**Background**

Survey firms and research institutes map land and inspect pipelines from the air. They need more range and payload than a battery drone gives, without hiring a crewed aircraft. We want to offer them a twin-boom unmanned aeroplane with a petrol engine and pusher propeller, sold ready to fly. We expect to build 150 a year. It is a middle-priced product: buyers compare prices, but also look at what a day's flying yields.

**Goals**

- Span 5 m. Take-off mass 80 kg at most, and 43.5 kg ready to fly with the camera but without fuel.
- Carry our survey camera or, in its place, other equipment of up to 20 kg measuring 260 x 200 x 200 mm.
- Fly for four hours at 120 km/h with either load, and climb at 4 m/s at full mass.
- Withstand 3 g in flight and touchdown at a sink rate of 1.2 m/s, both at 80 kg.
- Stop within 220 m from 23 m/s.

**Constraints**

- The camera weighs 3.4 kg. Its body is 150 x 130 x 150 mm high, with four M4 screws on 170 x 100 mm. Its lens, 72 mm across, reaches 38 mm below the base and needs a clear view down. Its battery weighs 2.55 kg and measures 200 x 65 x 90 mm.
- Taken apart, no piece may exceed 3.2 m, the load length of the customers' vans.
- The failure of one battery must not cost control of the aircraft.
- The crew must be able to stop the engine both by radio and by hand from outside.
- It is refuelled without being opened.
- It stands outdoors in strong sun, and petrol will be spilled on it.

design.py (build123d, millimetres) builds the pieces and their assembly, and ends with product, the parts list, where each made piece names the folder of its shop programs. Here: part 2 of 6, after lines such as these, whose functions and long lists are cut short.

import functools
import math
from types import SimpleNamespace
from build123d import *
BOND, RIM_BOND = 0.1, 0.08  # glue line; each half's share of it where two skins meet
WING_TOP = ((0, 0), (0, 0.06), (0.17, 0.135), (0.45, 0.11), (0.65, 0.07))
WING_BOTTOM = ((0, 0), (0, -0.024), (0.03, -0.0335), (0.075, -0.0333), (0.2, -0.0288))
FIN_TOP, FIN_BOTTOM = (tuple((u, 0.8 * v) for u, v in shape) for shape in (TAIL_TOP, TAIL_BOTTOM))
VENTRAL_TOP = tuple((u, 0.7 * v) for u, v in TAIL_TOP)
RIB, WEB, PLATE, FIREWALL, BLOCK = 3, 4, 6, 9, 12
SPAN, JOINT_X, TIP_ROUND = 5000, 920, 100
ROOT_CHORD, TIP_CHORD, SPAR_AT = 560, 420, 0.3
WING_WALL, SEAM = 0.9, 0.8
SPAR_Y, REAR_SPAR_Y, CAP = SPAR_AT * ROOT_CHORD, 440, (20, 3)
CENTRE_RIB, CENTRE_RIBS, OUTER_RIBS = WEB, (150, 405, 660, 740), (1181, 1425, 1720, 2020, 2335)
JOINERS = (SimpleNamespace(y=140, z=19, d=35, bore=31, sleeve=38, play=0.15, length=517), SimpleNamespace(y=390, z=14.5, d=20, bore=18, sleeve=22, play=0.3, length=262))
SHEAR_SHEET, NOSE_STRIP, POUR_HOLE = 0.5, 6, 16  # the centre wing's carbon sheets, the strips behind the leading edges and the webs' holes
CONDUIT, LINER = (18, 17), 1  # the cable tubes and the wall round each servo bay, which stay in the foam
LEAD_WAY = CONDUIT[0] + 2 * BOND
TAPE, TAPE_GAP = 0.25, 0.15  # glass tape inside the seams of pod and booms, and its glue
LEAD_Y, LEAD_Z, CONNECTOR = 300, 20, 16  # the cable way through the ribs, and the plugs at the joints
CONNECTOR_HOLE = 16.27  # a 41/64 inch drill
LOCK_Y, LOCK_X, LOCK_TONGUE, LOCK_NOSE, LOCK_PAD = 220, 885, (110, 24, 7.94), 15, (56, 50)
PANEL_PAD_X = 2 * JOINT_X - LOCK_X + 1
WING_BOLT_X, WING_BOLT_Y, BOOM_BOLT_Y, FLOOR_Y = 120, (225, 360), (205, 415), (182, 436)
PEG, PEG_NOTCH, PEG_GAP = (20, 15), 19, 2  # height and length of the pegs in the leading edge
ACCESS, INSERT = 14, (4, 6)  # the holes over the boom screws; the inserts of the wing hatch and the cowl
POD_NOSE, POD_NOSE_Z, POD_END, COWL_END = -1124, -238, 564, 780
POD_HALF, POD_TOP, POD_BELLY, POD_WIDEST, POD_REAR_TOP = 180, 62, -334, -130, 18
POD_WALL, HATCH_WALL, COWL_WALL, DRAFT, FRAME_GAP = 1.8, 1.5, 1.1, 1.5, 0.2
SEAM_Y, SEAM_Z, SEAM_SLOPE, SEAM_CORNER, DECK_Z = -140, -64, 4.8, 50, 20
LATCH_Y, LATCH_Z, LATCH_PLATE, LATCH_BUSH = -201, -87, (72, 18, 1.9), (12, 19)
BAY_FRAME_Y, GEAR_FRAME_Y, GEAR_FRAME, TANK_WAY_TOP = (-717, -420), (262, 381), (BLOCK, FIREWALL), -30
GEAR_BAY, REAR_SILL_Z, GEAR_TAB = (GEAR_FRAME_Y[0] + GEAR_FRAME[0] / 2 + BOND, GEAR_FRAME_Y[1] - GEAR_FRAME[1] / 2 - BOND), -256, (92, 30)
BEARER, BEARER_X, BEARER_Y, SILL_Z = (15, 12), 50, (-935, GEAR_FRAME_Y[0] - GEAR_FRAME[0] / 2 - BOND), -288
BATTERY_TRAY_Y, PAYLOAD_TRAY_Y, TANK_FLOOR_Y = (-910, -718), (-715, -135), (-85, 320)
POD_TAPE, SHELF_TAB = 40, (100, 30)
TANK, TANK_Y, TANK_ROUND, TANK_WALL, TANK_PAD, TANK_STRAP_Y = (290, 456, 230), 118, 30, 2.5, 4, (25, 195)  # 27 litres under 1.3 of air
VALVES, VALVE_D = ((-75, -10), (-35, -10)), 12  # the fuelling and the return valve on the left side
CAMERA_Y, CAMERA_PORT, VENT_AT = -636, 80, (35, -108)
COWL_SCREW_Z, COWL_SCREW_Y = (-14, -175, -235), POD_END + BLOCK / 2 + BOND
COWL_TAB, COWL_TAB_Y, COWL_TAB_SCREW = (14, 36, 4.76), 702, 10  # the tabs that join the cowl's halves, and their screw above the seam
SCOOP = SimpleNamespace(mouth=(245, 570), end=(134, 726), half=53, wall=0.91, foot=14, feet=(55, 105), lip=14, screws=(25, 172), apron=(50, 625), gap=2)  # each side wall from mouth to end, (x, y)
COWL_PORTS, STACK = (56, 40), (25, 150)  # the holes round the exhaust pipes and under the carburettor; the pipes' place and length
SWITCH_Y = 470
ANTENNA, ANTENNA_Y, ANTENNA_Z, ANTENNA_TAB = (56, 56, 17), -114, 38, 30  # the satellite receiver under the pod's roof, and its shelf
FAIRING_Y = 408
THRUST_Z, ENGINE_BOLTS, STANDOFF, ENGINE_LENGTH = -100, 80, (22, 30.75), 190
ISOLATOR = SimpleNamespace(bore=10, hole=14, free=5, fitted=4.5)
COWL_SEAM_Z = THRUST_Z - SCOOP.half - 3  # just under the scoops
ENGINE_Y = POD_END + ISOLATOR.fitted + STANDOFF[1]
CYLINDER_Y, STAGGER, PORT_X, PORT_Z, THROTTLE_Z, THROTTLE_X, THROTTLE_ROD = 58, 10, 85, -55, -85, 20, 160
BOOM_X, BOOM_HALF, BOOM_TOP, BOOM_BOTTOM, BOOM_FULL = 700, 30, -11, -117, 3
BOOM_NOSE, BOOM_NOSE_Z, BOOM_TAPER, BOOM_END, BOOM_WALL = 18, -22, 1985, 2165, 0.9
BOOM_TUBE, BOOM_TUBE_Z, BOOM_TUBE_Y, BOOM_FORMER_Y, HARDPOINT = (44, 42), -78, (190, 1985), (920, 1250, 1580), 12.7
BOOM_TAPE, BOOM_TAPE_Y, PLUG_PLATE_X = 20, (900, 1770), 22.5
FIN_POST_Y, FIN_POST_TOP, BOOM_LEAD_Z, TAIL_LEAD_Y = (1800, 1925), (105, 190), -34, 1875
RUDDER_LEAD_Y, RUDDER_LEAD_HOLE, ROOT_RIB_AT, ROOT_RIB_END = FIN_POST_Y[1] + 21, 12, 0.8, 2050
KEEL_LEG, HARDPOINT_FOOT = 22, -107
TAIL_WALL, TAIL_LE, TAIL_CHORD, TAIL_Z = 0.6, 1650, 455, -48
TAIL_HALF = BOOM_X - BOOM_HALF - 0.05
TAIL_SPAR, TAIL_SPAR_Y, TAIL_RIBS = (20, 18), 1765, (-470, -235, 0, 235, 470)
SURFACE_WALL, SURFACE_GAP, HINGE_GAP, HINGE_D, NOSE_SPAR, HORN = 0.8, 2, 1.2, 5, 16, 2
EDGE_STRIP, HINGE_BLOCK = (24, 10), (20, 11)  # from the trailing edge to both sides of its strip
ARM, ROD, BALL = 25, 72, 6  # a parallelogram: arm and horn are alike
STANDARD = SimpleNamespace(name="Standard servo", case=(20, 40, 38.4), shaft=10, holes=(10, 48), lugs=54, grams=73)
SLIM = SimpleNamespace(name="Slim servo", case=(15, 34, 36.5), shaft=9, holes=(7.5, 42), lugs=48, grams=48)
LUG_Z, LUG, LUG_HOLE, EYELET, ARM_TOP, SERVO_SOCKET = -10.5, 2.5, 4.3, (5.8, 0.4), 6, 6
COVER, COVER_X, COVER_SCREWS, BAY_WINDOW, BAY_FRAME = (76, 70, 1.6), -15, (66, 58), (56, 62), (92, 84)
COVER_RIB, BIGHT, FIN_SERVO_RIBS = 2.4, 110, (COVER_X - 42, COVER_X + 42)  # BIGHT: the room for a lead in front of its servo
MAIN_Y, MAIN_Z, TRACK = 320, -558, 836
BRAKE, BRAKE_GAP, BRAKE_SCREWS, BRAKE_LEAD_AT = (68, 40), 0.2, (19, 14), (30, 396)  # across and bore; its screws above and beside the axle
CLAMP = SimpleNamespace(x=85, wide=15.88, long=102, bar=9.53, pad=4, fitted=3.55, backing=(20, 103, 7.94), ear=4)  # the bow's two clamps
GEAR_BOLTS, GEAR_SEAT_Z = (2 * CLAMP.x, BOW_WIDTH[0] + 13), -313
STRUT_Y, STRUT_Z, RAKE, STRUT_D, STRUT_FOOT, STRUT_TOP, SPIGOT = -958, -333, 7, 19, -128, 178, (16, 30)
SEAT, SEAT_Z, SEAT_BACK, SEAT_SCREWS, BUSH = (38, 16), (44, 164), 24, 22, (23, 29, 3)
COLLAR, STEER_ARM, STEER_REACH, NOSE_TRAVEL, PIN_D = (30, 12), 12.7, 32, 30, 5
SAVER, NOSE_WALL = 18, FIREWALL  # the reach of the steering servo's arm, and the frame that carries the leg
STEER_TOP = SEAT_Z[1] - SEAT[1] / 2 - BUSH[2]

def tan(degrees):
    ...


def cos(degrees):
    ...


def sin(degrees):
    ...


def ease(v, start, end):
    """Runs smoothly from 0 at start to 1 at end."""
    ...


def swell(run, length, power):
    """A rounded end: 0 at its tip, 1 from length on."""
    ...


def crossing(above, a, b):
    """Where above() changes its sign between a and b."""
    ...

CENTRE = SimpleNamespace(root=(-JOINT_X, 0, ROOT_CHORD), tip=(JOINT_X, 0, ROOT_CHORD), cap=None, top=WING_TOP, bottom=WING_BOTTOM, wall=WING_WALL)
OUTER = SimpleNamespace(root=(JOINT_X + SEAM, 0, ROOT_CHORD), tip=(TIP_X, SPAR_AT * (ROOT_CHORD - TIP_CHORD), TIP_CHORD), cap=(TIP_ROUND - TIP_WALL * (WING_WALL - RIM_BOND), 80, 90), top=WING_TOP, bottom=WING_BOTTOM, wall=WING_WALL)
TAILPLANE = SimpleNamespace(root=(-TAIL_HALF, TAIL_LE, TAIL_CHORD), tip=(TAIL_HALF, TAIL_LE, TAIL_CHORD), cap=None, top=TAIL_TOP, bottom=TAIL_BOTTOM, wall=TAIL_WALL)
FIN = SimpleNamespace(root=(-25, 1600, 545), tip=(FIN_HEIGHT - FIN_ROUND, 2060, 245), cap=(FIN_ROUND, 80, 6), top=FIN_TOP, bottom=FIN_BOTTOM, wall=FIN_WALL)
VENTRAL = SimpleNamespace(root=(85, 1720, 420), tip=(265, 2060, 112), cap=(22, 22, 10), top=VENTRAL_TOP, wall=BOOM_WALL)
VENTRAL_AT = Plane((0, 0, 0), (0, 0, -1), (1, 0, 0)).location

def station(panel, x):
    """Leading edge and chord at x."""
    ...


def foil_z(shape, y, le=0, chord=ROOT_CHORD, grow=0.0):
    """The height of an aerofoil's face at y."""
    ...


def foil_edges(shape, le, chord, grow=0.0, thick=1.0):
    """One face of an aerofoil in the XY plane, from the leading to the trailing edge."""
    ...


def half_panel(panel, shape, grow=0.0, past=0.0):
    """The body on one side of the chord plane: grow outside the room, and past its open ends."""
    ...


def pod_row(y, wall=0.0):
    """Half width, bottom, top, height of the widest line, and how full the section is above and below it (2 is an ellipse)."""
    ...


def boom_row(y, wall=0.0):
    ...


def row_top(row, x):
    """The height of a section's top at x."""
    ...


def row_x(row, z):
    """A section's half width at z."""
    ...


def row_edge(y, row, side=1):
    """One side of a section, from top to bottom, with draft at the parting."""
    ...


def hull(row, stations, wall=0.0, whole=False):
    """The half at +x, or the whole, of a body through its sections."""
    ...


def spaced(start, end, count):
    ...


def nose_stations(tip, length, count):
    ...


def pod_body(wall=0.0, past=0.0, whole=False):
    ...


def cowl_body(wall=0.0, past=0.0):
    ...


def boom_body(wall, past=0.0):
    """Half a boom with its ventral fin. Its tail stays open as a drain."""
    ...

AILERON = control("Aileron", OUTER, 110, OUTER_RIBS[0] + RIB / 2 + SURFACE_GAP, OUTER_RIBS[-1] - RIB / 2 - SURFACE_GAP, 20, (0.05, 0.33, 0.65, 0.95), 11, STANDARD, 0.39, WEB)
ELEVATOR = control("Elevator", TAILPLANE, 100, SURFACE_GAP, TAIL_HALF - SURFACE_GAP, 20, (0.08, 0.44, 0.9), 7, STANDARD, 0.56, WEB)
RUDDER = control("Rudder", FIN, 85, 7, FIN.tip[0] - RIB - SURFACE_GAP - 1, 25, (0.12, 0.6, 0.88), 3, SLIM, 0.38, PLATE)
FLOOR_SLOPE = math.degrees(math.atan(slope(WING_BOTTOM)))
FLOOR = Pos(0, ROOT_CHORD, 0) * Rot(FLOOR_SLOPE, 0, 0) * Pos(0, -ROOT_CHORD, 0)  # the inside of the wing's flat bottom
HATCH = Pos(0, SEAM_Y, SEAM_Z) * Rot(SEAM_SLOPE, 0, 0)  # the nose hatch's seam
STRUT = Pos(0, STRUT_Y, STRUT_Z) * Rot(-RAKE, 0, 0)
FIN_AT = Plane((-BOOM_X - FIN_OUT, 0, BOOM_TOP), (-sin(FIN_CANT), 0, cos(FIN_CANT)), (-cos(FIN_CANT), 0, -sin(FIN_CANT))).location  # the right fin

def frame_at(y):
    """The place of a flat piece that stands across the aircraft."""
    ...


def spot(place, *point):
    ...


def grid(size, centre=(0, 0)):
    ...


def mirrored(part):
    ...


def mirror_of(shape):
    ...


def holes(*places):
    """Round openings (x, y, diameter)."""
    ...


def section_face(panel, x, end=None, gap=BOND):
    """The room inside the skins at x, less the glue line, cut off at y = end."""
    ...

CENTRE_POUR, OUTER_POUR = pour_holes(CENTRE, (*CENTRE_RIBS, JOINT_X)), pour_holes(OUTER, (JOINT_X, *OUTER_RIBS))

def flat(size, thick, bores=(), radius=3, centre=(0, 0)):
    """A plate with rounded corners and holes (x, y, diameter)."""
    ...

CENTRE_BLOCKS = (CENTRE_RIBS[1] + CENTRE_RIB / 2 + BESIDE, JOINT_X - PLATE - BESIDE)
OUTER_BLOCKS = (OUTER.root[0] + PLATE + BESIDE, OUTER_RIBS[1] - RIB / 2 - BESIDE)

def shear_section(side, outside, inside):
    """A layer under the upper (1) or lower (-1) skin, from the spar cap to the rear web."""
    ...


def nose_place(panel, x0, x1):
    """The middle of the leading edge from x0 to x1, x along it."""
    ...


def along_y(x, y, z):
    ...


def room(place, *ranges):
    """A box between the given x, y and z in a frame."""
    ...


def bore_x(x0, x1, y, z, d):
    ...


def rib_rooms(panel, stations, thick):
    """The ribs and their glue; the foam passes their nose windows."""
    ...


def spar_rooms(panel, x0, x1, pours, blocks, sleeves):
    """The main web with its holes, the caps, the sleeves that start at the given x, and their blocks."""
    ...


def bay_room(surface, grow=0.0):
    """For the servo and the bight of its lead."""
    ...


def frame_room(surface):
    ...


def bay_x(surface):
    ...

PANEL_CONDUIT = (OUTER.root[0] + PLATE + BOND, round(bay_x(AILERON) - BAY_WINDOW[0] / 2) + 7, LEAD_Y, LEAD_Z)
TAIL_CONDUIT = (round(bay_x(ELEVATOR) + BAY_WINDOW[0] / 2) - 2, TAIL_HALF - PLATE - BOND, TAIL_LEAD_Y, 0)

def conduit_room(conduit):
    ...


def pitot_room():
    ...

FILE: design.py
def bay_liner(surface, conduit):
    """Stands on the servo's frame and is bonded to both skins, so that the foam stays out of the bay."""
    with BuildPart() as liner:
        loft([Plane.YZ.offset(x) * section_face(surface.panel, x) for x in (bay_x(surface) - 60, bay_x(surface) + 60)], ruled=True)
        add(bay_room(surface, LINER), mode=Mode.INTERSECT)
        for taken in (bay_room(surface), frame_room(surface), conduit_room(conduit)):
            add(taken, mode=Mode.SUBTRACT)
    return liner.part


def make_left_aileron_liner():
    return bay_liner(AILERON, PANEL_CONDUIT)


def make_right_aileron_liner():
    return mirrored(make_left_aileron_liner())


def make_left_elevator_liner():
    return bay_liner(ELEVATOR, TAIL_CONDUIT)


def make_right_elevator_liner():
    return mirrored(make_left_elevator_liner())


def servo_rooms(surface):
    """The servo's frame, the bay with its liner, the screws' tips, and the hinge blocks with the hinges' tips."""
    bay, back = surface.frame * surface.bay * Pos(COVER_X, 0), HINGE_GAP + surface.spar + BLOCK + 2 * BOND
    rooms = [frame_room(surface), bay_room(surface, LINER + BOND), *[bay * Pos(x, y) * Solid.make_cylinder(1.5, PLATE + 4) for x, y in grid(COVER_SCREWS)]]
    rooms += [surface.frame * along_y(x, -22, 0) * Solid.make_cylinder(HINGE_D / 2, 10) for x in surface.hinges]
    return rooms + [room(surface.frame * Pos(x, 0), (-HINGE_BLOCK[0] / 2 - BOND, HINGE_BLOCK[0] / 2 + BOND), (-back, 0), (-HINGE_BLOCK[1] / 2 - BOND, HINGE_BLOCK[1] / 2 + BOND)) for x in surface.hinges]


def lock_rooms(pad, tongue):
    """For the lock's pad and its tongue, each from x to x; the tongue's is as large as its slot in the joint rib."""
    at, wide, thick = FLOOR * Pos(0, LOCK_Y), LOCK_TONGUE[1] / 2 + 2 * BOND, LOCK_TONGUE[2] + 4 * BOND
    return [room(at, pad, (-LOCK_PAD[1] / 2 - BOND, LOCK_PAD[1] / 2 + BOND), (-5, WEB + 2 * BOND)), room(at, tongue, (-wide, wide), (WEB, WEB + thick))]


def core(panel, x0, x1, end, rooms):
    with BuildPart() as foam:
        loft([Plane.YZ.offset(x) * section_face(panel, x, end) for x in (x0, x1)], ruled=True)
        for taken in (room(nose_place(panel, x0, x1), (-SPAN, SPAN), (-5, NOSE_STRIP + 2 * BOND), (-30, 30)), *rooms):
            add(taken, mode=Mode.SUBTRACT)
    return foam.part


@functools.cache
def centre_core():
    """The boom's bay stays open for its screws."""
    root, screw = CENTRE_RIBS[0] + CENTRE_RIB / 2 + BOND, FLOOR * Pos(LOCK_X, LOCK_Y) * Solid.make_cylinder(2.8, 18)
    rooms = [*rib_rooms(CENTRE, CENTRE_RIBS[1:], CENTRE_RIB), *spar_rooms(CENTRE, -JOINT_X, JOINT_X, CENTRE_POUR, CENTRE_BLOCKS, [JOINT_X - joiner.length for joiner in JOINERS]),
             *[extrude(Plane.YZ * shear_section(side, -1, 2 * BOND + SHEAR_SHEET), CENTRE_RIBS[2], (1, 0, 0)) for side in (1, -1)],
             room(Location(), CENTRE_RIBS[2:], (SPAR_Y, ROOT_CHORD), (-100, 100)), bore_x(0, JOINT_X, LEAD_Y, LEAD_Z, LEAD_WAY), *lock_rooms((LOCK_X - LOCK_PAD[0] / 2 - BOND, JOINT_X), (LOCK_X - LOCK_NOSE - 2, JOINT_X)), screw]
    return core(CENTRE, root, JOINT_X - PLATE - BOND, REAR_SPAR_Y - WEB / 2 - 2 * BOND, rooms)


@functools.cache
def make_left_panel_core():
    root = OUTER.root[0]
    notch = room(AILERON.frame, (-50, SPAN), (-HINGE_GAP - AILERON.spar - BOND, 200), (-50, 50)) & room(Location(), (OUTER_RIBS[0], SPAN), (0, SPAN), (-50, 50))
    rooms = [notch, *rib_rooms(OUTER, OUTER_RIBS[:-1], RIB), *spar_rooms(OUTER, root, OUTER_RIBS[-1], OUTER_POUR, OUTER_BLOCKS, (root, root)),
             *servo_rooms(AILERON), conduit_room(PANEL_CONDUIT), *lock_rooms((root, PANEL_PAD_X + LOCK_PAD[0] / 2 + BOND), (root, LOCK_X - LOCK_NOSE + LOCK_TONGUE[0] + BOND))]
    return core(OUTER, root + PLATE + BOND, OUTER_RIBS[-1] - RIB / 2 - BOND, None, rooms)


def make_left_centre_core():
    blank, pitot = centre_core(), pitot_room()
    with BuildPart() as foam:
        add(blank)
        add(pitot, mode=Mode.SUBTRACT)
    return foam.part


def make_right_centre_core():
    return mirrored(centre_core())


def make_right_panel_core():
    return mirrored(make_left_panel_core())


def make_tailplane_core():
    end = TAIL_HALF - PLATE - BOND
    nuts = [bore_x(end - long, TAIL_HALF, y, 0, across + 2 * BOND) for y in FIN_POST_Y for across, long in ((T_NUTS[5][1], 1.3), (5, 5))]
    half = [*servo_rooms(ELEVATOR), conduit_room(TAIL_CONDUIT), *nuts]
    rooms = [*rib_rooms(TAILPLANE, TAIL_RIBS, RIB), bore_x(-TAIL_HALF, TAIL_HALF, TAIL_SPAR_Y, 0, TAIL_SPAR[0] + 2 * BOND), *half, *map(mirror_of, half)]
    return core(TAILPLANE, -end, end, spot(ELEVATOR.frame, 0, -HINGE_GAP - ELEVATOR.spar - BOND, 0).Y, rooms)


# ---------------------------------------------------------------- control surfaces
def half_thick(surface, y):
    return (surface.chord - y) * tan(surface.wedge) - BOND


def hinge_spar(surface):
    """Closes the fixed surface in front of the hinge."""
    end = abs(surface.skew) * (HINGE_GAP + surface.spar) - SURFACE_GAP + 2 * BOND
    shift = surface.skew * -(HINGE_GAP + surface.spar / 2)
    return flat((surface.length - 2 * end, 2 * half_thick(surface, -HINGE_GAP)), surface.spar, [(x, 0, HINGE_D) for x in surface.hinges], 0.5, (surface.length / 2 + shift, 0))


def make_hinge_block():
    """In front of the hinge spar, so that a hinge's shank is bonded in wood."""
    return flat(HINGE_BLOCK, BLOCK, [(0, 0, HINGE_D)], 1)


def nose_section(surface):
    half = [(1, 1), (surface.nose, half_thick(surface, surface.nose)), (NOSE_SPAR, half_thick(surface, NOSE_SPAR))]
    return [(y, -z) for y, z in half] + half[::-1]


def edge_section(surface):
    half = [(surface.chord - run, half_thick(surface, surface.chord - run)) for run in EDGE_STRIP]
    return [(y, -z) for y, z in half] + half[::-1]


def surface_strip(surface, section, bores=()):
    """Runs the length of a control surface."""
    with BuildPart() as strip:
        with BuildSketch(Plane.YZ.offset(-50)):
            Polygon(*section, align=None)
        extrude(amount=surface.length + 100)
        split(bisect_by=Plane((0, 0, 0), z_dir=(1, -surface.skew, 0)))
        split(bisect_by=Plane((surface.length, 0, 0), z_dir=(-1, surface.skew, 0)))
        for x in bores:
            with Locations((x, 0, 0)):
                Cylinder(HINGE_D / 2, 4 * NOSE_SPAR, rotation=(90, 0, 0), mode=Mode.SUBTRACT)
    return strip.part


def nose_spar(surface):
    """Its bevels are the hard stops."""
    return surface_strip(surface, nose_section(surface), surface.hinges)


def edge_strip(surface):
    """Both skins are bonded to it, which closes the surface's torsion box."""
    return surface_strip(surface, edge_section(surface))


def surface_skin(surface, slotted):
    """Drawn from the trailing edge forward."""
    deep, front, back = (surface.chord - surface.nose) / cos(surface.wedge), surface.skew * surface.nose, surface.skew * surface.chord
    with BuildPart() as sheet:
        with BuildSketch():
            Polygon((front, -deep), (front + surface.length, -deep), (back + surface.length, 0), (back, 0), align=None)
            if slotted:
                with Locations((surface.horn_x, (NOSE_SPAR + 17 - surface.chord) / cos(surface.wedge))):
                    Rectangle(HORN + 0.2, 34.6, mode=Mode.SUBTRACT)
        extrude(amount=SURFACE_WALL / 2, both=True)
    return sheet.part


def surface_rib(surface):
    stretch, spare = math.hypot(1, surface.skew), abs(surface.skew) * RIB / 2
    front, back = NOSE_SPAR + BOND + spare, surface.chord - EDGE_STRIP[0] - BOND - spare
    with BuildPart() as rib:
        with BuildSketch():
            Polygon(*[(y * stretch, side * half_thick(surface, y + spare)) for y, side in ((front, -1), (back, -1), (back, 1), (front, 1))], align=None)
        extrude(amount=RIB / 2, both=True)
    return rib.part


def horn(surface):
    """Its foot passes the slotted skin and is bonded to the nose spar and the far skin."""
    front, back = NOSE_SPAR + BOND, NOSE_SPAR + 34
    with BuildPart() as part:
        with BuildSketch():
            Polygon((front, half_thick(surface, front)), (front, -half_thick(surface, front) - 3), (0, 4 - ARM), (0, -4.5 - ARM), (back, -half_thick(surface, back) - 3), (back, half_thick(surface, back)), align=None)
            with Locations((0, -ARM)):
                Circle(5)
                Circle(1.55, mode=Mode.SUBTRACT)
        extrude(amount=HORN / 2, both=True)
    return part.part


def make_aileron_hinge_spar():
    return hinge_spar(AILERON)


def make_aileron_nose_spar():
    return nose_spar(AILERON)


def make_aileron_edge_strip():
    return edge_strip(AILERON)


def make_aileron_skin():
    return surface_skin(AILERON, False)


def make_aileron_slotted_skin():
    return surface_skin(AILERON, True)


def make_aileron_rib():
    return surface_rib(AILERON)


def make_aileron_horn():
    return horn(AILERON)


def make_elevator_hinge_spar():
    return hinge_spar(ELEVATOR)


def make_elevator_nose_spar():
    return nose_spar(ELEVATOR)


def make_elevator_edge_strip():
    return edge_strip(ELEVATOR)


def make_elevator_skin():
    return surface_skin(ELEVATOR, False)


def make_elevator_slotted_skin():
    return surface_skin(ELEVATOR, True)


def make_elevator_rib():
    return surface_rib(ELEVATOR)


def make_elevator_horn():
    return horn(ELEVATOR)


def make_rudder_hinge_spar():
    return hinge_spar(RUDDER)


def make_rudder_nose_spar():
    return nose_spar(RUDDER)


def make_rudder_edge_strip():
    return edge_strip(RUDDER)


def make_rudder_skin():
    return surface_skin(RUDDER, False)


def make_rudder_slotted_skin():
    return surface_skin(RUDDER, True)


def make_rudder_rib():
    return surface_rib(RUDDER)


def make_rudder_horn():
    return horn(RUDDER)


def make_servo_frame():
    with BuildPart() as frame:
        add(flat(BAY_FRAME, PLATE, [(x, y, 1.6) for x, y in grid(COVER_SCREWS)], 8))
        with BuildSketch():
            RectangleRounded(*BAY_WINDOW, 2)
        extrude(amount=PLATE, both=True, mode=Mode.SUBTRACT)
    return frame.part


def make_fin_servo_rib():
    """Ties the servo's frame to the hinge spar and both skins."""
    spar, rear = -HINGE_GAP - RUDDER.spar - BOND, BAY_FRAME[1] / 2 + BOND
    step = [tuple(spot(RUDDER.bay, 0, y, z))[1:] for y, z in ((6 - rear, PLATE + 2 * BOND), (rear, PLATE + 2 * BOND), (rear, BOND))]
    with BuildPart() as rib:
        with BuildSketch():
            Polygon(*step, *[(y, side * half_thick(RUDDER, y)) for y, side in ((spar, -1), (spar, 1), (step[0][0], 1))], align=None)
        extrude(amount=RIB / 2, both=True)
    return rib.part


def servo_on_cover(servo):
    """Where the servo lies on its cover: on its side, its shaft along x."""
    return Plane((0, -servo.shaft, servo.case[0] / 2 + 0.2), (0, 0, -1), (1, 0, 0)).location


def servo_cover(servo):
    """Closes the bay and carries the servo on two posts, each on a rib from screw to screw; the arm passes its slot."""
    wide, long, _ = servo.case
    end = BAY_WINDOW[1] / 2 - 0.4
    with BuildPart() as cover:
        with BuildSketch():
            with Locations((COVER_X, 0)):
                RectangleRounded(*COVER[:2], 5)
            with Locations(*grid(COVER_SCREWS, (COVER_X, 0))):
                Circle(1.25, mode=Mode.SUBTRACT)
            with Locations((ARM_TOP - 2, 0)):
                RectangleRounded(6, 48, 2, mode=Mode.SUBTRACT)
        extrude(amount=-COVER[2])
        for side, outer in ((-1, Align.MIN), (1, Align.MAX)):
            with Locations((LUG_Z - 5.5, side * end, 0)):
                Box(11, end - long / 2 - 0.3, wide + 0.2, align=(Align.CENTER, outer, Align.MIN))
            with Locations((COVER_X, side * end, 0)):
                Box(BAY_WINDOW[0] - 3, COVER_RIB, wide / 2 - 2.5, align=(Align.CENTER, outer, Align.MIN))
        with Locations(*[servo_on_cover(servo) * Pos(x, y, LUG_Z) for x, y in grid(servo.holes, (0, servo.shaft))]):
            Cylinder(0.85, 24, mode=Mode.SUBTRACT)
    return cover.part


def make_standard_servo_cover():
    return servo_cover(STANDARD)


def make_slim_servo_cover():
    return servo_cover(SLIM)


# ---------------------------------------------------------------- booms
def saddle(deck=DECK_Z):
    """The wing's section with a gap round it, seen from the side; its top is cut off at the deck."""
    grow = WING_WALL + 0.2
    bottom, top = (foil_edges(shape, 0, ROOT_CHORD, grow)[0] for shape in (WING_BOTTOM, WING_TOP))
    top = top.trim(0, crossing(lambda t: (top @ t).Y - deck, 0, 1))
    return bottom, top, grow


def boom_saddle():
    """Where the wing sits on the boom."""
    bottom, _, grow = saddle()
    end = ROOT_CHORD + 2
    with BuildSketch() as seat:
        with BuildLine():
            add(bottom)
            Polyline(bottom @ 1, (end, foil_z(WING_BOTTOM, end, grow=grow)), (end + 30, 40), (-20, 40), bottom @ 0)
        make_face()
    return seat.sketch


def boom_holes(inner):
    """For the tailplane's screws and its plug: (y, z, diameter)."""
    return [(y, TAIL_Z, 5.5) for y in FIN_POST_Y] + [(TAIL_LEAD_Y, TAIL_Z, CONNECTOR_HOLE)] * inner


def post_flank(y, side, h):
    """(x, z) in the right boom of a fin post's inner (-1) or outer (1) edge, h up the fin."""
    point = spot(FIN_AT, h, y, side * min(foil_z(FIN_TOP, y + d, *station(FIN, h), -2 * BOND) for d in (-BLOCK / 2, BLOCK / 2)))
    return point.X + BOOM_X, point.Z


def post_slots(inner):
    """In a boom half's top, seen from the side: each post passes at its full width, and the fin's skins cover the slot."""
    side, slots = -1 if inner else 1, []
    for y in FIN_POST_Y:
        h = crossing(lambda h: post_flank(y, side, h)[1] - row_top(boom_row(y, BOOM_WALL + BOND), post_flank(y, side, h)[0]), -15, 12)
        with BuildSketch() as slot:
            with Locations((y, round(post_flank(y, side, h)[1], 1) - BOND)):
                RectangleRounded(BLOCK + 7, 30, 3.5, align=(Align.CENTER, Align.MIN))
        slots.append(slot.sketch)
    return slots


@functools.cache
def boom_shell():
    with BuildPart() as shell:
        add(Pos(RIM_BOND, 0, 0) * boom_body(RIM_BOND) - boom_body(BOOM_WALL, 1))
        extrude(Plane.YZ * boom_saddle(), amount=50, both=True, mode=Mode.SUBTRACT)
        extrude(Plane.XY.offset(BOOM_TOP - 10) * holes((0, RUDDER_LEAD_Y, RUDDER_LEAD_HOLE))[0], amount=30, mode=Mode.SUBTRACT)
    return shell.part


@functools.cache
def boom_half(inner):
    with BuildPart() as half:
        add(boom_shell())
        for opening in (*holes(*boom_holes(inner)), *post_slots(inner)):
            extrude(Plane.YZ * opening, amount=50, mode=Mode.SUBTRACT)
    return half.part


def make_left_boom_outer_half():
    return boom_half(False)


def make_right_boom_inner_half():
    return boom_half(True)


def make_right_boom_outer_half():
    return mirrored(boom_half(False))


def make_left_boom_inner_half():
    return mirrored(boom_half(True))


def boom_section(y):
    """The room in the boom less the glue line, with the tube's bore."""
    edges = [Plane.XZ.offset(-y).to_local_coords(row_edge(y, boom_row(y, BOOM_WALL + FRAME_GAP), side)) for side in (1, -1)]
    return Face(Wire(edges)) - holes((0, BOOM_TUBE_Z, BOOM_TUBE[0] + 2 * BOND))


def make_boom_former():
    with BuildPart() as former:
        with BuildSketch():
            add(boom_section(BOOM_FORMER_Y[0]) - holes((0, BOOM_LEAD_Z - 2, 30)))
            with Locations((0, BOOM_TOP), (0, BOOM_BOTTOM)):
                Rectangle(BOOM_TAPE + 1, 6, mode=Mode.SUBTRACT)
        extrude(amount=WEB / 2, both=True)
    return former.part


def seam_tape(row, wall, wide, ys, side):
    """Lies across the upper (1) or lower (-1) seam inside a shell; both halves close on it."""
    def across(y, depth):
        half, bottom, top, mid, above, below = row(y, wall + depth)
        high, full = (top - mid, above) if side > 0 else (mid - bottom, below)
        return [(x, y, mid + side * (row_top((half, 0, high, 0, full, full), x))) for x in spaced(-wide / 2, wide / 2, 5)]

    with BuildPart() as tape:
        loft([Face(Wire.make_polygon(across(y, TAPE_GAP) + across(y, TAPE_GAP + TAPE)[::-1])) for y in ys], ruled=True)
    return tape.part


def make_boom_seam_tape():
    return seam_tape(boom_row, BOOM_WALL, BOOM_TAPE, BOOM_TAPE_Y, 1)


def make_plug_plate():
    """Bonded between the fin posts; it carries the elevator's plug."""
    long = FIN_POST_Y[1] - FIN_POST_Y[0] - BLOCK - 2 * BOND
    return flat((long, CONNECTOR + 10), FIREWALL, [(TAIL_LEAD_Y, TAIL_Z, CONNECTOR + 2 * BOND)], 1, (sum(FIN_POST_Y) / 2, TAIL_Z))


def hardpoint_top(k):
    """The middle of the face that bears on the wing, z out of it."""
    seat = FLOOR * Pos(0, BOOM_BOLT_Y[k], -WING_WALL)
    return frame_at(seat.position.Y).inverse() * seat


HARDPOINT_THREAD, HARDPOINT_LEAD_Z = 15, -43


def hardpoint_outline(k):
    with BuildSketch() as outline:
        add(boom_section(BOOM_BOLT_Y[k] - HARDPOINT / 2))
        split(bisect_by=Plane.XZ.offset(-HARDPOINT_FOOT), keep=Keep.BOTTOM)
        with Locations((-14, HARDPOINT_LEAD_Z + 6), (14, HARDPOINT_LEAD_Z + 6)):
            SlotCenterToCenter(12, 13, 90, mode=Mode.SUBTRACT)
    return outline.face()


def hardpoint(k):
    """Bonded round the boom tube, and tapped M6 for a screw through the wing."""
    top = hardpoint_top(k)
    with BuildPart() as block:
        extrude(hardpoint_outline(k), amount=HARDPOINT / 2, both=True)
        split(bisect_by=Plane(top), keep=Keep.BOTTOM)
        with Locations(top):
            Cylinder(3, 2 * HARDPOINT_THREAD, mode=Mode.SUBTRACT)
            Cylinder(2.5, 2 * (HARDPOINT_THREAD + 3), mode=Mode.SUBTRACT)
    return block.part


def make_front_hardpoint():
    return hardpoint(0)


def make_rear_hardpoint():
    return hardpoint(1)


def fin_post(k):
    """A former of the right boom that goes on upward, as thick as the fin, as its spar; the tailplane's screw passes through it. Full rudder with sideslip bends the rear one's root with 12 MPa."""
    y = FIN_POST_Y[k]
    flanks = [[post_flank(y, side, h) for h in spaced(-15, FIN_POST_TOP[k], 9)] for side in (-1, 1)]
    with BuildPart() as post:
        with BuildSketch():
            with BuildLine():
                Spline(*flanks[0])
                Line(flanks[0][-1], flanks[1][-1])
                Spline(*flanks[1][::-1])
                Line(flanks[1][0], flanks[0][0])
            make_face()
            add(boom_section(y))
            add(holes((0, BOOM_LEAD_Z, 12)), mode=Mode.SUBTRACT)
        extrude(amount=BLOCK / 2, both=True)
        with Locations((0, TAIL_Z, 0)):
            Cylinder(2.75, 4 * BOOM_HALF, rotation=(0, 90, 0), mode=Mode.SUBTRACT)
    return post.part


def make_front_fin_post():
    return fin_post(0)


def make_rear_fin_post():
    return fin_post(1)


def root_rib(front, back, bores=()):
    """Bonded on the boom's top and to the posts; both of the fin's skins are bonded to it."""
    with BuildPart() as rib:
        with BuildSketch():
            add(section_face(FIN, ROOT_RIB_AT + WEB, back, 2 * BOND))
            split(bisect_by=Plane.YZ.offset(front))
            for bore in holes(*bores):
                add(bore, mode=Mode.SUBTRACT)
        extrude(amount=WEB / 2, both=True)
    return rib.part


def make_front_root_rib():
    return root_rib(FIN_POST_Y[0] + BLOCK / 2 + BOND, FIN_POST_Y[1] - BLOCK / 2 - BOND)


def make_rear_root_rib():
    return root_rib(FIN_POST_Y[1] + BLOCK / 2 + BOND, ROOT_RIB_END, [(RUDDER_LEAD_Y, -1, RUDDER_LEAD_HOLE)])


def make_tail_skid():
    """A triangular frame inside the ventral fin, which backs its seam and tip and stands under the boom's tube and both posts. It takes a tail strike, and the 115 N with which a stripped aircraft drops back onto it."""
    tube_z, post_z, tip_z = BOOM_TUBE_Z - BOOM_TUBE[0] / 2 - BOND, BOOM_BOTTOM + BOOM_WALL + FRAME_GAP - BOND, -VENTRAL.tip[0]
    head, tail = (FIN_POST_Y[1] + BLOCK / 2 + BOND, BOOM_TUBE_Y[1]), VENTRAL.tip[1] + 0.6 * VENTRAL.tip[2]
    inside = section(VENTRAL_AT * half_panel(VENTRAL, VENTRAL_TOP), Plane.YZ.offset(RIB / 2 + BOND), mode=Mode.PRIVATE)
    knee = (head[0] + 30, post_z - KEEL_LEG)
    with BuildPart() as skid:
        with BuildSketch():
            Polygon((VENTRAL.root[1], post_z), (VENTRAL.root[1], tip_z - 30), (tail, tip_z - 30), (tail, tip_z), (head[1] + 10, post_z), (head[1], tube_z), (head[0], tube_z), (head[0], post_z), align=None)
            add(Plane.YZ.offset(RIB / 2 + BOND).to_local_coords(inside), mode=Mode.INTERSECT)
            Polygon((station(VENTRAL, -knee[1])[0] + 2 * KEEL_LEG, knee[1]), (station(VENTRAL, -tip_z - 28)[0] + 2 * KEEL_LEG, tip_z + 28), (knee[0] + 20, knee[1]), align=None, mode=Mode.SUBTRACT)
        extrude(amount=RIB / 2, both=True)
    return skid.part


# ---------------------------------------------------------------- pod skins
def hatch_outline(grow):
    """The nose hatch, seen from the side in the frame of its seam."""
    with BuildSketch() as outline:
        Polygon((POD_NOSE, -grow), (grow, -grow), (grow, 200), (POD_NOSE, 200), align=None)
        fillet(outline.vertices().group_by(Axis.X)[-1].sort_by(Axis.Y)[0], SEAM_CORNER + grow)
    return outline.sketch


def hatch_opening():
    return Pos(SEAM_Y, SEAM_Z) * Rot(0, 0, SEAM_SLOPE) * hatch_outline(SEAM / 2)


def wing_opening(deck=DECK_Z):
    bottom, top, grow = saddle(deck)
    end = POD_END + 40
    with BuildSketch() as opening:
        with BuildLine():
            add([bottom, top])
            Polyline(bottom @ 1, (end, foil_z(WING_BOTTOM, end, grow=grow)), (end, deck), top @ 1)
        make_face()
    return opening.sketch


@functools.cache
def saddle_end():
    return (saddle()[1] @ 1).X


def deck_opening():
    """Seen from above: behind the line on which the pod's deck meets the wing's top."""
    start = saddle_end()
    ys = [start + (SPAR_Y - 20 - start) * t**1.6 for t in spaced(0, 1, 9)]
    edge = [(row_x(pod_row(y, POD_WALL), foil_z(WING_TOP, y, grow=WING_WALL + 0.4)), y) for y in ys]
    with BuildSketch() as opening:
        with BuildLine():
            Spline(*edge)
            Polyline(edge[-1], (-30, ys[-1]), (-30, POD_END + 40), (POD_HALF + 20, POD_END + 40), (POD_HALF + 20, start), edge[0])
        make_face()
        fillet(opening.vertices().sort_by_distance(edge[0])[0], 3.3)
    return opening.sketch


def on_pod(y, z, wall=0.0):
    """A place on the pod's left side, z out of the skin and x along the pod."""
    x = [row_x(pod_row(y, wall), z + d) for d in (-1, 0, 1)]
    return Plane((x[1], y, z), (0, 1, 0), (2, 0, x[0] - x[2])).location


def belly_holes():
    strut = spot(STRUT, 0, 0, pod_row(STRUT_Y)[1] - STRUT_Z)
    return [(0, strut.Y, STRUT_D + 5), (0, CAMERA_Y, CAMERA_PORT), (*VENT_AT, 8), (*BRAKE_LEAD_AT, 6)]


def saddle_slot():
    with BuildSketch() as slot:
        with Locations((CLAMP.x, MAIN_Y)):
            RectangleRounded(CLAMP.wide + 3, CLAMP.long + 3, 3.5)
    return slot.face()


@functools.cache
def pod_shell():
    with BuildPart() as shell:
        add(Pos(RIM_BOND, 0, 0) * pod_body(RIM_BOND) - pod_body(POD_WALL, 1))
        for opening in (hatch_opening(), wing_opening(), *holes((LATCH_Y, LATCH_Z, LATCH_BUSH[0] + 1))):
            extrude(Plane.YZ * opening, amount=2 * POD_HALF, both=True, mode=Mode.SUBTRACT)
        extrude(Plane.XY.offset(DECK_Z - 2) * deck_opening(), amount=100, dir=(0, 0, 1), mode=Mode.SUBTRACT)
        extrude([Plane.XY.offset(POD_BELLY - 10) * hole for hole in (*holes(*belly_holes()), saddle_slot())], amount=60, mode=Mode.SUBTRACT)
    return shell.part


def make_pod_left_half():
    with BuildPart() as half:
        add(pod_shell())
        extrude(Plane.YZ * holes((SWITCH_Y, POD_WIDEST, 6.2))[0], amount=2 * POD_HALF, mode=Mode.SUBTRACT)
        with Locations(*[on_pod(*at) for at in VALVES]):
            Cylinder(VALVE_D / 2 + 0.25, 12, mode=Mode.SUBTRACT)
    return half.part


def make_pod_right_half():
    return mirrored(pod_shell())


def make_nose_seam_tape():
    return seam_tape(pod_row, POD_WALL, POD_TAPE, spaced(BATTERY_TRAY_Y[0], CAMERA_Y - CAMERA_PORT / 2 - 4, 13), -1)


def make_keel_seam_tape():
    return seam_tape(pod_row, POD_WALL, POD_TAPE, [CAMERA_Y + CAMERA_PORT / 2 + 4, *spaced(0, POD_END - FIREWALL - 2, 17)], -1)


def make_deck_seam_tape():
    return seam_tape(pod_row, POD_WALL, POD_TAPE, (SEAM_Y - 5, -PEG[1] - 1), 1)


def hatch_body(wall=0.0):
    """The pod's nose in the frame of the hatch."""
    return HATCH.inverse() * hull(pod_row, nose_stations(POD_NOSE + wall, 520, 15) + spaced(POD_NOSE + 600, SEAM_Y + 80 + wall, 7), wall, True)


def make_nose_hatch():
    with BuildPart() as hatch:
        extrude(Plane.YZ * hatch_outline(-SEAM / 2), amount=2 * POD_HALF, both=True)
        add(hatch_body(), mode=Mode.INTERSECT)
        add(hatch_body(HATCH_WALL), mode=Mode.SUBTRACT)
    return hatch.part


def fairing_row(y, wall=0.0):
    """In the frame of the wing's rear top: a low hump that leads to the cowl."""
    full = swell(y - FAIRING_Y + 12 - 0.8 * wall, ROOT_CHORD - FAIRING_Y + 40 - wall, 1.6)
    return (135 - 1.4 * wall) * full, -8 - (20 - wall) * full, -8 + (POD_REAR_TOP + 8) * full - wall * min(2 * full, 1), -8, 2.4, 2.4


def fairing_body(wall=0.0):
    return hull(fairing_row, nose_stations(FAIRING_Y - 12 + wall, 70, 8) + spaced(FAIRING_Y + 76, ROOT_CHORD + 14, 6), wall, True)

def make_wing_fairing():
    with BuildPart() as fairing:
        with Locations((0, ROOT_CHORD - 0.5, 0)):
            Box(2 * POD_HALF, 200, 40, align=(Align.CENTER, Align.MAX, Align.MIN))
        add(fairing_body(), mode=Mode.INTERSECT)
        add(fairing_body(WING_WALL), mode=Mode.SUBTRACT)
    return fairing.part


def both_sides(*places):
    return [*places, *map(twin, places)]


def cowl_screws(way):
    """Into the firewall's blocks, for the upper (1) or the lower (-1) half."""
    return both_sides(*[on_pod(COWL_SCREW_Y, z) for z in COWL_SCREW_Z if (z - COWL_SEAM_Z) * way > 0])


def cowl_tabs():
    """On the cowl's outside at the middle of each tab, z out of the skin and y up."""
    def point(aft, up):
        return Vector(row_x(pod_row(COWL_TAB_Y + aft), COWL_SEAM_Z + up), COWL_TAB_Y + aft, COWL_SEAM_Z + up)

    along, up = point(5, 0) - point(-5, 0), point(0, COWL_TAB[1] / 2) - point(0, -COWL_TAB[1] / 2)
    return both_sides(Plane(point(0, 0), along, along.cross(up)).location)


def tab_screws():
    return [tab * Pos(0, COWL_TAB_SCREW) for tab in cowl_tabs()]


def cowl_holes(way):
    return cowl_screws(way) + (tab_screws() if way > 0 else [])


def cowl_ports():
    """Seen from above; the carburettor breathes and is set through the middle one."""
    y = ENGINE_Y + CYLINDER_Y
    return holes((0, y, COWL_PORTS[1]), *[(side * PORT_X, y + side * STAGGER + STACK[0], COWL_PORTS[0]) for side in (-1, 1)])


def scoop_notch():
    """Seen from the side: where a scoop passes the upper cowl."""
    (x0, y0), (x1, y1), reach = SCOOP.mouth, SCOOP.end, SCOOP.half + SCOOP.wall + SCOOP.gap
    edge = [(crossing(lambda y: row_x(pod_row(y, COWL_WALL), z) - x0 - (x1 - x0) * (y - y0) / (y1 - y0), y0, y1) + 2 * SCOOP.gap + 1, z) for z in spaced(COWL_SEAM_Z - 10, THRUST_Z + reach, 4)]
    with BuildSketch() as notch:
        Polygon((POD_END - 30, edge[0][1]), *[(round(y, 1), z) for y, z in edge], (POD_END - 30, edge[-1][1]), align=None)
        fillet(notch.vertices().filter_by(lambda v: v.X > POD_END and abs(v.Y - THRUST_Z) > SCOOP.half), 3.5)
    return notch.sketch


# The cowl is formed from PPSU, which keeps its shape to 200 C and bears petrol
def cowl_half(way):
    """The upper half lifts off and frees the wing; the lower one drops off. The propeller stays on. The warm air leaves round its hub, where it also draws air on the ground."""
    with BuildPart() as cowl:
        add(cowl_body() - cowl_body(COWL_WALL, 1))
        split(bisect_by=Plane((0, 0, COWL_SEAM_Z + way * SEAM / 2), z_dir=(0, 0, way)))
        if way > 0:
            extrude(Plane.YZ * scoop_notch(), amount=2 * POD_HALF, both=True, mode=Mode.SUBTRACT)
        else:
            extrude([Plane.XY.offset(POD_BELLY) * port for port in cowl_ports()], amount=80, mode=Mode.SUBTRACT)
        with Locations(*cowl_holes(way)):
            Cylinder(1.6, 10, mode=Mode.SUBTRACT)
    return cowl.part


def make_upper_cowl():
    return cowl_half(1)


def make_lower_cowl():
    return cowl_half(-1)


def make_cowl_tab():
    """Bonded into the lower half, and tapped M3 for the upper one."""
    return flat(COWL_TAB[:2], COWL_TAB[2], [(0, COWL_TAB_SCREW, 3)])


# The two baffles, make a box from the firewall to the cylinders, with a scoop standing 65 mm out on each side: 13,800 mm2 ahead of the fins, with one turn of 35 degrees.
# A climb at 25 m/s drives 0.17 m3/s through it, three quarters of it over fins and heads; standing at full power, the propeller draws 0.1.
def scoop_wall(side):
    """A side wall's outer face: x along it from the mouth, y up or down, z out of it."""
    start, end = (Vector(side * x, y, THRUST_Z) for x, y in (SCOOP.mouth, SCOOP.end))
    along = (end - start).normalized()
    return Plane(start, along, Vector(along.Y, -along.X, 0) * side)


SCOOP_LONG, SCOOP_EDGE = math.dist(SCOOP.mouth, SCOOP.end), POD_END + 2 * SCOOP.wall


def scoop_point(side, along, out):
    return tuple(scoop_wall(side).from_local_coords((along, 0, out)))[:2]


def scoop_bend(way):
    """How far outside the walls' outer faces the bends of the upper (1) or lower (-1) baffle begin; the lower one's lips stand outside the walls."""
    return -2 * SCOOP.wall if way > 0 else -SCOOP.wall


def baffle_outline(way):
    """The flat of the upper (1) or lower (-1) baffle. The crankcase stands free of the upper one, carburettor and exhaust ports of the lower one."""
    x, y = SCOOP.apron
    sides = []
    for side in (1, -1):
        start, end = (scoop_point(side, along, scoop_bend(way)) for along in (0, SCOOP_LONG))
        port, beside = ENGINE_Y + CYLINDER_Y + side * STAGGER - 17, side * (PORT_X + PORT_SCREWS / 2 + 10)
        inner = [(side * x, end[1] - 25), (side * x, y)] if way > 0 else [(beside, end[1]), (beside, port), (side * x, port), (side * x, y)]
        sides.append([(start[0], SCOOP_EDGE), start, end, *inner])
    with BuildSketch() as outline:
        Polygon(*sides[0], *sides[1][::-1], align=None)
    return outline.face()


def folded(plane, span, *corners):
    """A strip of the baffles' sheet along the corners of its middle line, from and to span along the plane's normal."""
    with BuildPart() as strip:
        with BuildSketch(plane.offset(span[0])):
            with BuildLine():
                FilletPolyline(*corners, radius=1.5 * SCOOP.wall)
            trace(line_width=SCOOP.wall)
        extrude(amount=span[1] - span[0], dir=plane.z_dir)
    return strip.part


def baffle_screws(way):
    """(x, z) on the firewall."""
    return [(side * sum(SCOOP.feet) / 2, THRUST_Z + way * (SCOOP.half + SCOOP.wall + SCOOP.foot / 2 + 1)) for side in (-1, 1)]


SCOOP_SCREW_Z = THRUST_Z - SCOOP.half + SCOOP.lip / 2 + 1


def scoop_screws():
    """On the side walls' outer faces, z out of them."""
    return [Plane((*scoop_point(side, along, 0), SCOOP_SCREW_Z), scoop_wall(side).x_dir, scoop_wall(side).z_dir).location for side in (-1, 1) for along in SCOOP.screws]


def wall_end(way):
    """The height at which the upper baffle's walls (1) or the lower one's lips (-1) end."""
    return THRUST_Z - SCOOP.half + (SCOOP.wall + BOND if way > 0 else SCOOP.lip)


def baffle(way):
    t = SCOOP.wall
    z, out, front = THRUST_Z + way * (SCOOP.half + t / 2), scoop_bend(way) + 1.5 * t, POD_END + t / 2
    with BuildPart() as sheet:
        extrude(Plane.XY.offset(z) * baffle_outline(way), amount=t / 2, both=True)
        for side in (-1, 1):
            wall = scoop_wall(side)
            add(folded(Plane(wall.origin - Vector(0, 0, THRUST_Z), wall.z_dir, wall.x_dir * -side), sorted((0, -side * SCOOP_LONG)), (out - 3, z), (out, z), (out, wall_end(way))))
            add(folded(Plane.YZ, sorted(side * x for x in SCOOP.feet), (SCOOP_EDGE + 5, z), (front, z), (front, z + way * (SCOOP.foot + t / 2))))
        with Locations(*scoop_screws()):
            Cylinder((CLINCH[3][0] if way > 0 else 3.4) / 2, 4 * t, mode=Mode.SUBTRACT)
        with Locations(*[along_y(x, POD_END, z) for x, z in baffle_screws(way)]):
            Cylinder(1.7, 4 * t, mode=Mode.SUBTRACT)
    return sheet.part


def make_upper_baffle():
    return baffle(1)


def make_lower_baffle():
    return baffle(-1)


def twin(place, flip="x"):
    """The same place on the aircraft's other side, for a piece that is its own mirror image along its axis flip."""
    plane = Plane(place)
    origin, x, z = (Vector(-v.X, v.Y, v.Z) for v in (plane.origin, plane.x_dir, plane.z_dir))
    return Plane(origin, -x if flip == "x" else x, -z if flip == "z" else z).location


# ---------------------------------------------------------------- pod frames and trays
def pod_reach(place, thick, centre, way, wall):
    """How far a plate at place may run from centre along way until it meets the pod's skin."""
    plane = Plane(place)

    def outside(r, z):
        p = plane.origin + plane.x_dir * (centre[0] + r * way[0]) + plane.y_dir * (centre[1] + r * way[1]) + plane.z_dir * z
        half, bottom, top, mid, above, below = pod_row(max(p.Y, POD_NOSE + wall + 1), wall)
        high, full = (top - mid, above) if p.Z > mid else (mid - bottom, below)
        return abs(p.X / half) ** full + (abs(p.Z - mid) / (high - tan(DRAFT) * abs(p.X))) ** full - 1

    return min(crossing(lambda r: outside(r, z), 0, 300) for z in (-thick / 2, thick / 2))


def pod_ring(place, thick, middle, wall=POD_WALL + FRAME_GAP):
    """The outline of a frame that stands across the pod; it is eased over the keel's tape."""
    points = [Vector(0, middle) + Vector(sin(a), cos(a)) * pod_reach(place, thick, (0, middle), (sin(a), cos(a)), wall + (TAPE_GAP + TAPE) * ease(a, 156, 168)) for a in spaced(0, 180, 31)]
    side = Edge.make_spline([Vector(0, points[0].Y), *points[1:-1], Vector(0, points[-1].Y)])
    return Face(Wire([side, mirror_of(side)]))


def pod_deck(place, thick, ys, wall=POD_WALL + FRAME_GAP, inset=0.0):
    """The outline of a plate that lies between the pod's sides."""
    side = Edge.make_spline([Vector(pod_reach(place, thick, (0, y), (1, 0), wall) - inset, y) for y in ys])
    other = mirror_of(side)
    return Face(Wire([side, Edge.make_line(side @ 1, other @ 1), other, Edge.make_line(other @ 0, side @ 0)]))


NOSE_FRAME = STRUT * frame_at(SEAT_BACK + NOSE_WALL / 2)
HATCH_FRAME = HATCH * frame_at(0)
WING_FRAME = Rot(FLOOR_SLOPE, 0, 0) * frame_at(-PEG_GAP - FIREWALL / 2)
STEER_SERVO = STRUT * Pos(STEER_REACH - SAVER, ROD, STEER_TOP - ARM_TOP)
STEER_PLATE = STRUT * Pos(0, 0, STEER_TOP - ARM_TOP + LUG_Z - PLATE / 2)
RAIL, RIM = HATCH * Pos(0, 0, -PLATE / 2), HATCH * Pos(0, 0, WEB / 2)
WING_SEAT = FLOOR * Pos(0, 0, -WING_WALL - FIREWALL / 2)
THROTTLE = Pos(THROTTLE_X, ENGINE_Y + CYLINDER_Y, THRUST_Z + THROTTLE_Z)
THROTTLE_BAY = THROTTLE * Pos(0, SLIM.shaft - THROTTLE_ROD, SLIM.case[0] / 2 + 0.2)
SHELF = Pos(0, 0, THROTTLE_BAY.position.Z - PLATE / 2)
GEAR_PLATE_Z = GEAR_SEAT_Z + BLOCK / 2
VENT = Pos(*VENT_AT, POD_BELLY + VENT_AT[0] * tan(DRAFT) - BOND) * Rot(0, -DRAFT, 0)
GROMMET = (8, 12, 16, 2)  # bore, hole, flange and its height
FIREWALL_LEADS = [(x, z, GROMMET[1]) for x, z in ((-143, THRUST_Z), (143, THRUST_Z), (0, THRUST_Z + 65), (-12, THRUST_Z - 68))]  # two spark leads, the Hall sensor's lead and the fuel line
AFT_LEADS_X, AFT_LEADS_Z, SHELF_LEADS, FILTER_AT = (-75, 100), -37, [(-38, 425, 14), (-62, 408, 13), (-88, BRAKE_LEAD_AT[1], 11)], (-62, 460)


def bearer_notches(sill):
    with Locations((-BEARER_X, sill), (BEARER_X, sill)):
        Rectangle(BEARER[0] + 0.2, 2 * (BEARER[1] + BOND), mode=Mode.SUBTRACT)


def make_nose_frame():
    """Carries the nose leg's seats; the bearers' ends are bonded in its slots, and the steering link passes its window."""
    bearer = (SILL_Z - BEARER[1] / 2 - NOSE_FRAME.position.Z) / cos(RAKE)
    with BuildPart() as frame:
        with BuildSketch():
            add(pod_ring(NOSE_FRAME, NOSE_WALL, 110))
            split(bisect_by=Plane.XZ.offset(-SEAT_Z[1] - 24))
            with Locations(*[(side * SEAT_SCREWS / 2, z) for side in (-1, 1) for z in SEAT_Z]):
                Circle(2.75, mode=Mode.SUBTRACT)
            with Locations((STEER_REACH, STEER_TOP)):
                RectangleRounded(26, 26, 4, mode=Mode.SUBTRACT)
            with Locations((-BEARER_X, bearer), (BEARER_X, bearer)):
                Rectangle(BEARER[0] + 2 * BOND, (BEARER[1] + 2 * BOND) / cos(RAKE) + NOSE_WALL * tan(RAKE), mode=Mode.SUBTRACT)
            with Locations((-85, 92), (85, 92)):
                RectangleRounded(70, 56, 16, mode=Mode.SUBTRACT)
        extrude(amount=NOSE_WALL / 2, both=True)
    return frame.part


def make_steering_plate():
    with BuildPart() as plate:
        with BuildSketch():
            add(pod_deck(STEER_PLATE, PLATE, spaced(SEAT_BACK + NOSE_WALL + BOND, ROD + 50, 5)))
            with Locations((STEER_REACH - SAVER, ROD + STANDARD.shaft)):
                Rectangle(STANDARD.case[0] + 0.6, STANDARD.case[1] + 0.6, mode=Mode.SUBTRACT)
            with Locations(*grid(STANDARD.holes, (STEER_REACH - SAVER, ROD + STANDARD.shaft))):
                Circle(0.8, mode=Mode.SUBTRACT)
            with Locations((-90, ROD + 4), (90, ROD + 4)):
                RectangleRounded(90, 56, 16, mode=Mode.SUBTRACT)
        extrude(amount=PLATE / 2, both=True)
    return plate.part


def open_frame(y, thick, top, width, window, gear, bores=()):
    """A frame below top, with a window between two heights. A gear frame has slots for the gear plate and an unbroken sill, the others notches for the bearers."""
    with BuildPart() as frame:
        with BuildSketch():
            add(pod_ring(frame_at(y), thick, POD_WIDEST))
            split(bisect_by=Plane.XZ.offset(-top))
            with Locations((0, window[0])):
                RectangleRounded(width, window[1] - window[0], TANK_ROUND, align=(Align.CENTER, Align.MIN), mode=Mode.SUBTRACT)
            for bore in holes(*bores):
                add(bore, mode=Mode.SUBTRACT)
            if gear:
                with Locations((-GEAR_TAB[0], GEAR_PLATE_Z), (GEAR_TAB[0], GEAR_PLATE_Z)):
                    Rectangle(GEAR_TAB[1] + 0.2, BLOCK + 0.2, mode=Mode.SUBTRACT)
            else:
                bearer_notches(SILL_Z)
        extrude(amount=thick / 2, both=True)
    return frame.part


def under(place, thick, y):
    """The height just below a sloping plate at y."""
    plane = Plane(place * Pos(0, 0, -thick / 2 - BOND))
    return plane.origin.Z + (y - plane.origin.Y) * plane.y_dir.Z / plane.y_dir.Y


def bay_frame(y):
    return open_frame(y, PLATE, under(RAIL, PLATE, y - PLATE / 2), TANK[0] + 8, (SILL_Z, 0), False)


def make_front_bay_frame():
    return bay_frame(BAY_FRAME_Y[0])


def make_rear_bay_frame():
    return bay_frame(BAY_FRAME_Y[1])


def gear_frame(k, width, window, bores=()):
    y, thick = GEAR_FRAME_Y[k], GEAR_FRAME[k]
    return open_frame(y, thick, under(WING_SEAT, FIREWALL, y - thick / 2), width, window, True, bores)


def make_front_gear_frame():
    return gear_frame(0, TANK[0] + 8, (SILL_Z, TANK_WAY_TOP))


def make_rear_gear_frame():
    return gear_frame(1, TANK[0] - 10, (REAR_SILL_Z, -52), [(x, AFT_LEADS_Z, 14) for x in AFT_LEADS_X])


def hoop(place, thick, lean, window_top, slots):
    """A leaning frame all round the pod, with slots (x, y, wide, high); the tank slides in through it."""
    sill, middle, top = ((z - place.position.Z) / cos(lean) for z in (SILL_Z - 0.3, POD_WIDEST, window_top))
    with BuildPart() as frame:
        with BuildSketch():
            add(pod_ring(place, thick, middle))
            with Locations((0, sill)):
                RectangleRounded(TANK[0] + 8, top - sill, TANK_ROUND, align=(Align.CENTER, Align.MIN), mode=Mode.SUBTRACT)
            bearer_notches(sill - 0.3)
            for x, y, *size in slots:
                with Locations((x, y)):
                    Rectangle(*size, mode=Mode.SUBTRACT)
        extrude(amount=thick / 2, both=True)
    return frame.part


def make_hatch_frame():
    """The hatch's rear edge lies on it."""
    return hoop(HATCH_FRAME, PLATE, SEAM_SLOPE, -4, [(0, (ANTENNA_Z - WEB / 2 - SEAM_Z) / cos(SEAM_SLOPE), ANTENNA_TAB + 2 * BOND, WEB + 2 * BOND + PLATE * tan(SEAM_SLOPE))])


def make_antenna_shelf():
    """Its tab is bonded into the hatch frame."""
    root = SEAM_Y - (ANTENNA_Z - WEB - SEAM_Z) * tan(SEAM_SLOPE) + PLATE / 2 + BOND
    with BuildPart() as shelf:
        with BuildSketch():
            with Locations((0, root)):
                Rectangle(ANTENNA[0], ANTENNA_Y + ANTENNA[1] / 2 - root, align=(Align.CENTER, Align.MIN))
                Rectangle(ANTENNA_TAB, PLATE, align=(Align.CENTER, Align.MAX))
        extrude(amount=WEB / 2, both=True)
    return shelf.part


def make_wing_frame():
    """Its slots take the wing's pegs, which carry two thirds of the pod in flight."""
    return hoop(WING_FRAME, FIREWALL, FLOOR_SLOPE, TANK_WAY_TOP, [(x, 0, BLOCK + 1, PEG[0] + 0.5) for x in (-WING_BOLT_X, WING_BOLT_X)])


def throttle_slot():
    with BuildSketch() as slot:
        with Locations((THROTTLE_X + ARM_TOP + BALL / 2, THROTTLE.position.Z + ARM - 3)):
            SlotOverall(16, 10, 90)
    return slot.face()


def make_firewall():
    with BuildPart() as wall:
        with BuildSketch():
            add(pod_ring(frame_at(POD_END - FIREWALL / 2), FIREWALL, POD_WIDEST, POD_WALL + 0.35))
            split(bisect_by=Plane.XZ.offset(-foil_z(WING_BOTTOM, POD_END - FIREWALL, grow=WING_WALL + 0.2)))
            add(holes(*[(x, z, ISOLATOR.hole) for x, z in grid((ENGINE_BOLTS, ENGINE_BOLTS), (0, THRUST_Z))], *FIREWALL_LEADS), mode=Mode.SUBTRACT)
            add([throttle_slot(), *holes(*[(x, z, INSERT[0]) for x, z in baffle_screws(1) + baffle_screws(-1)])], mode=Mode.SUBTRACT)
            with Locations((-SHELF_TAB[0], SHELF.position.Z), (SHELF_TAB[0], SHELF.position.Z)):
                Rectangle(SHELF_TAB[1] + 0.2, PLATE + 0.4, mode=Mode.SUBTRACT)
        extrude(amount=FIREWALL / 2, both=True)
    return wall.part
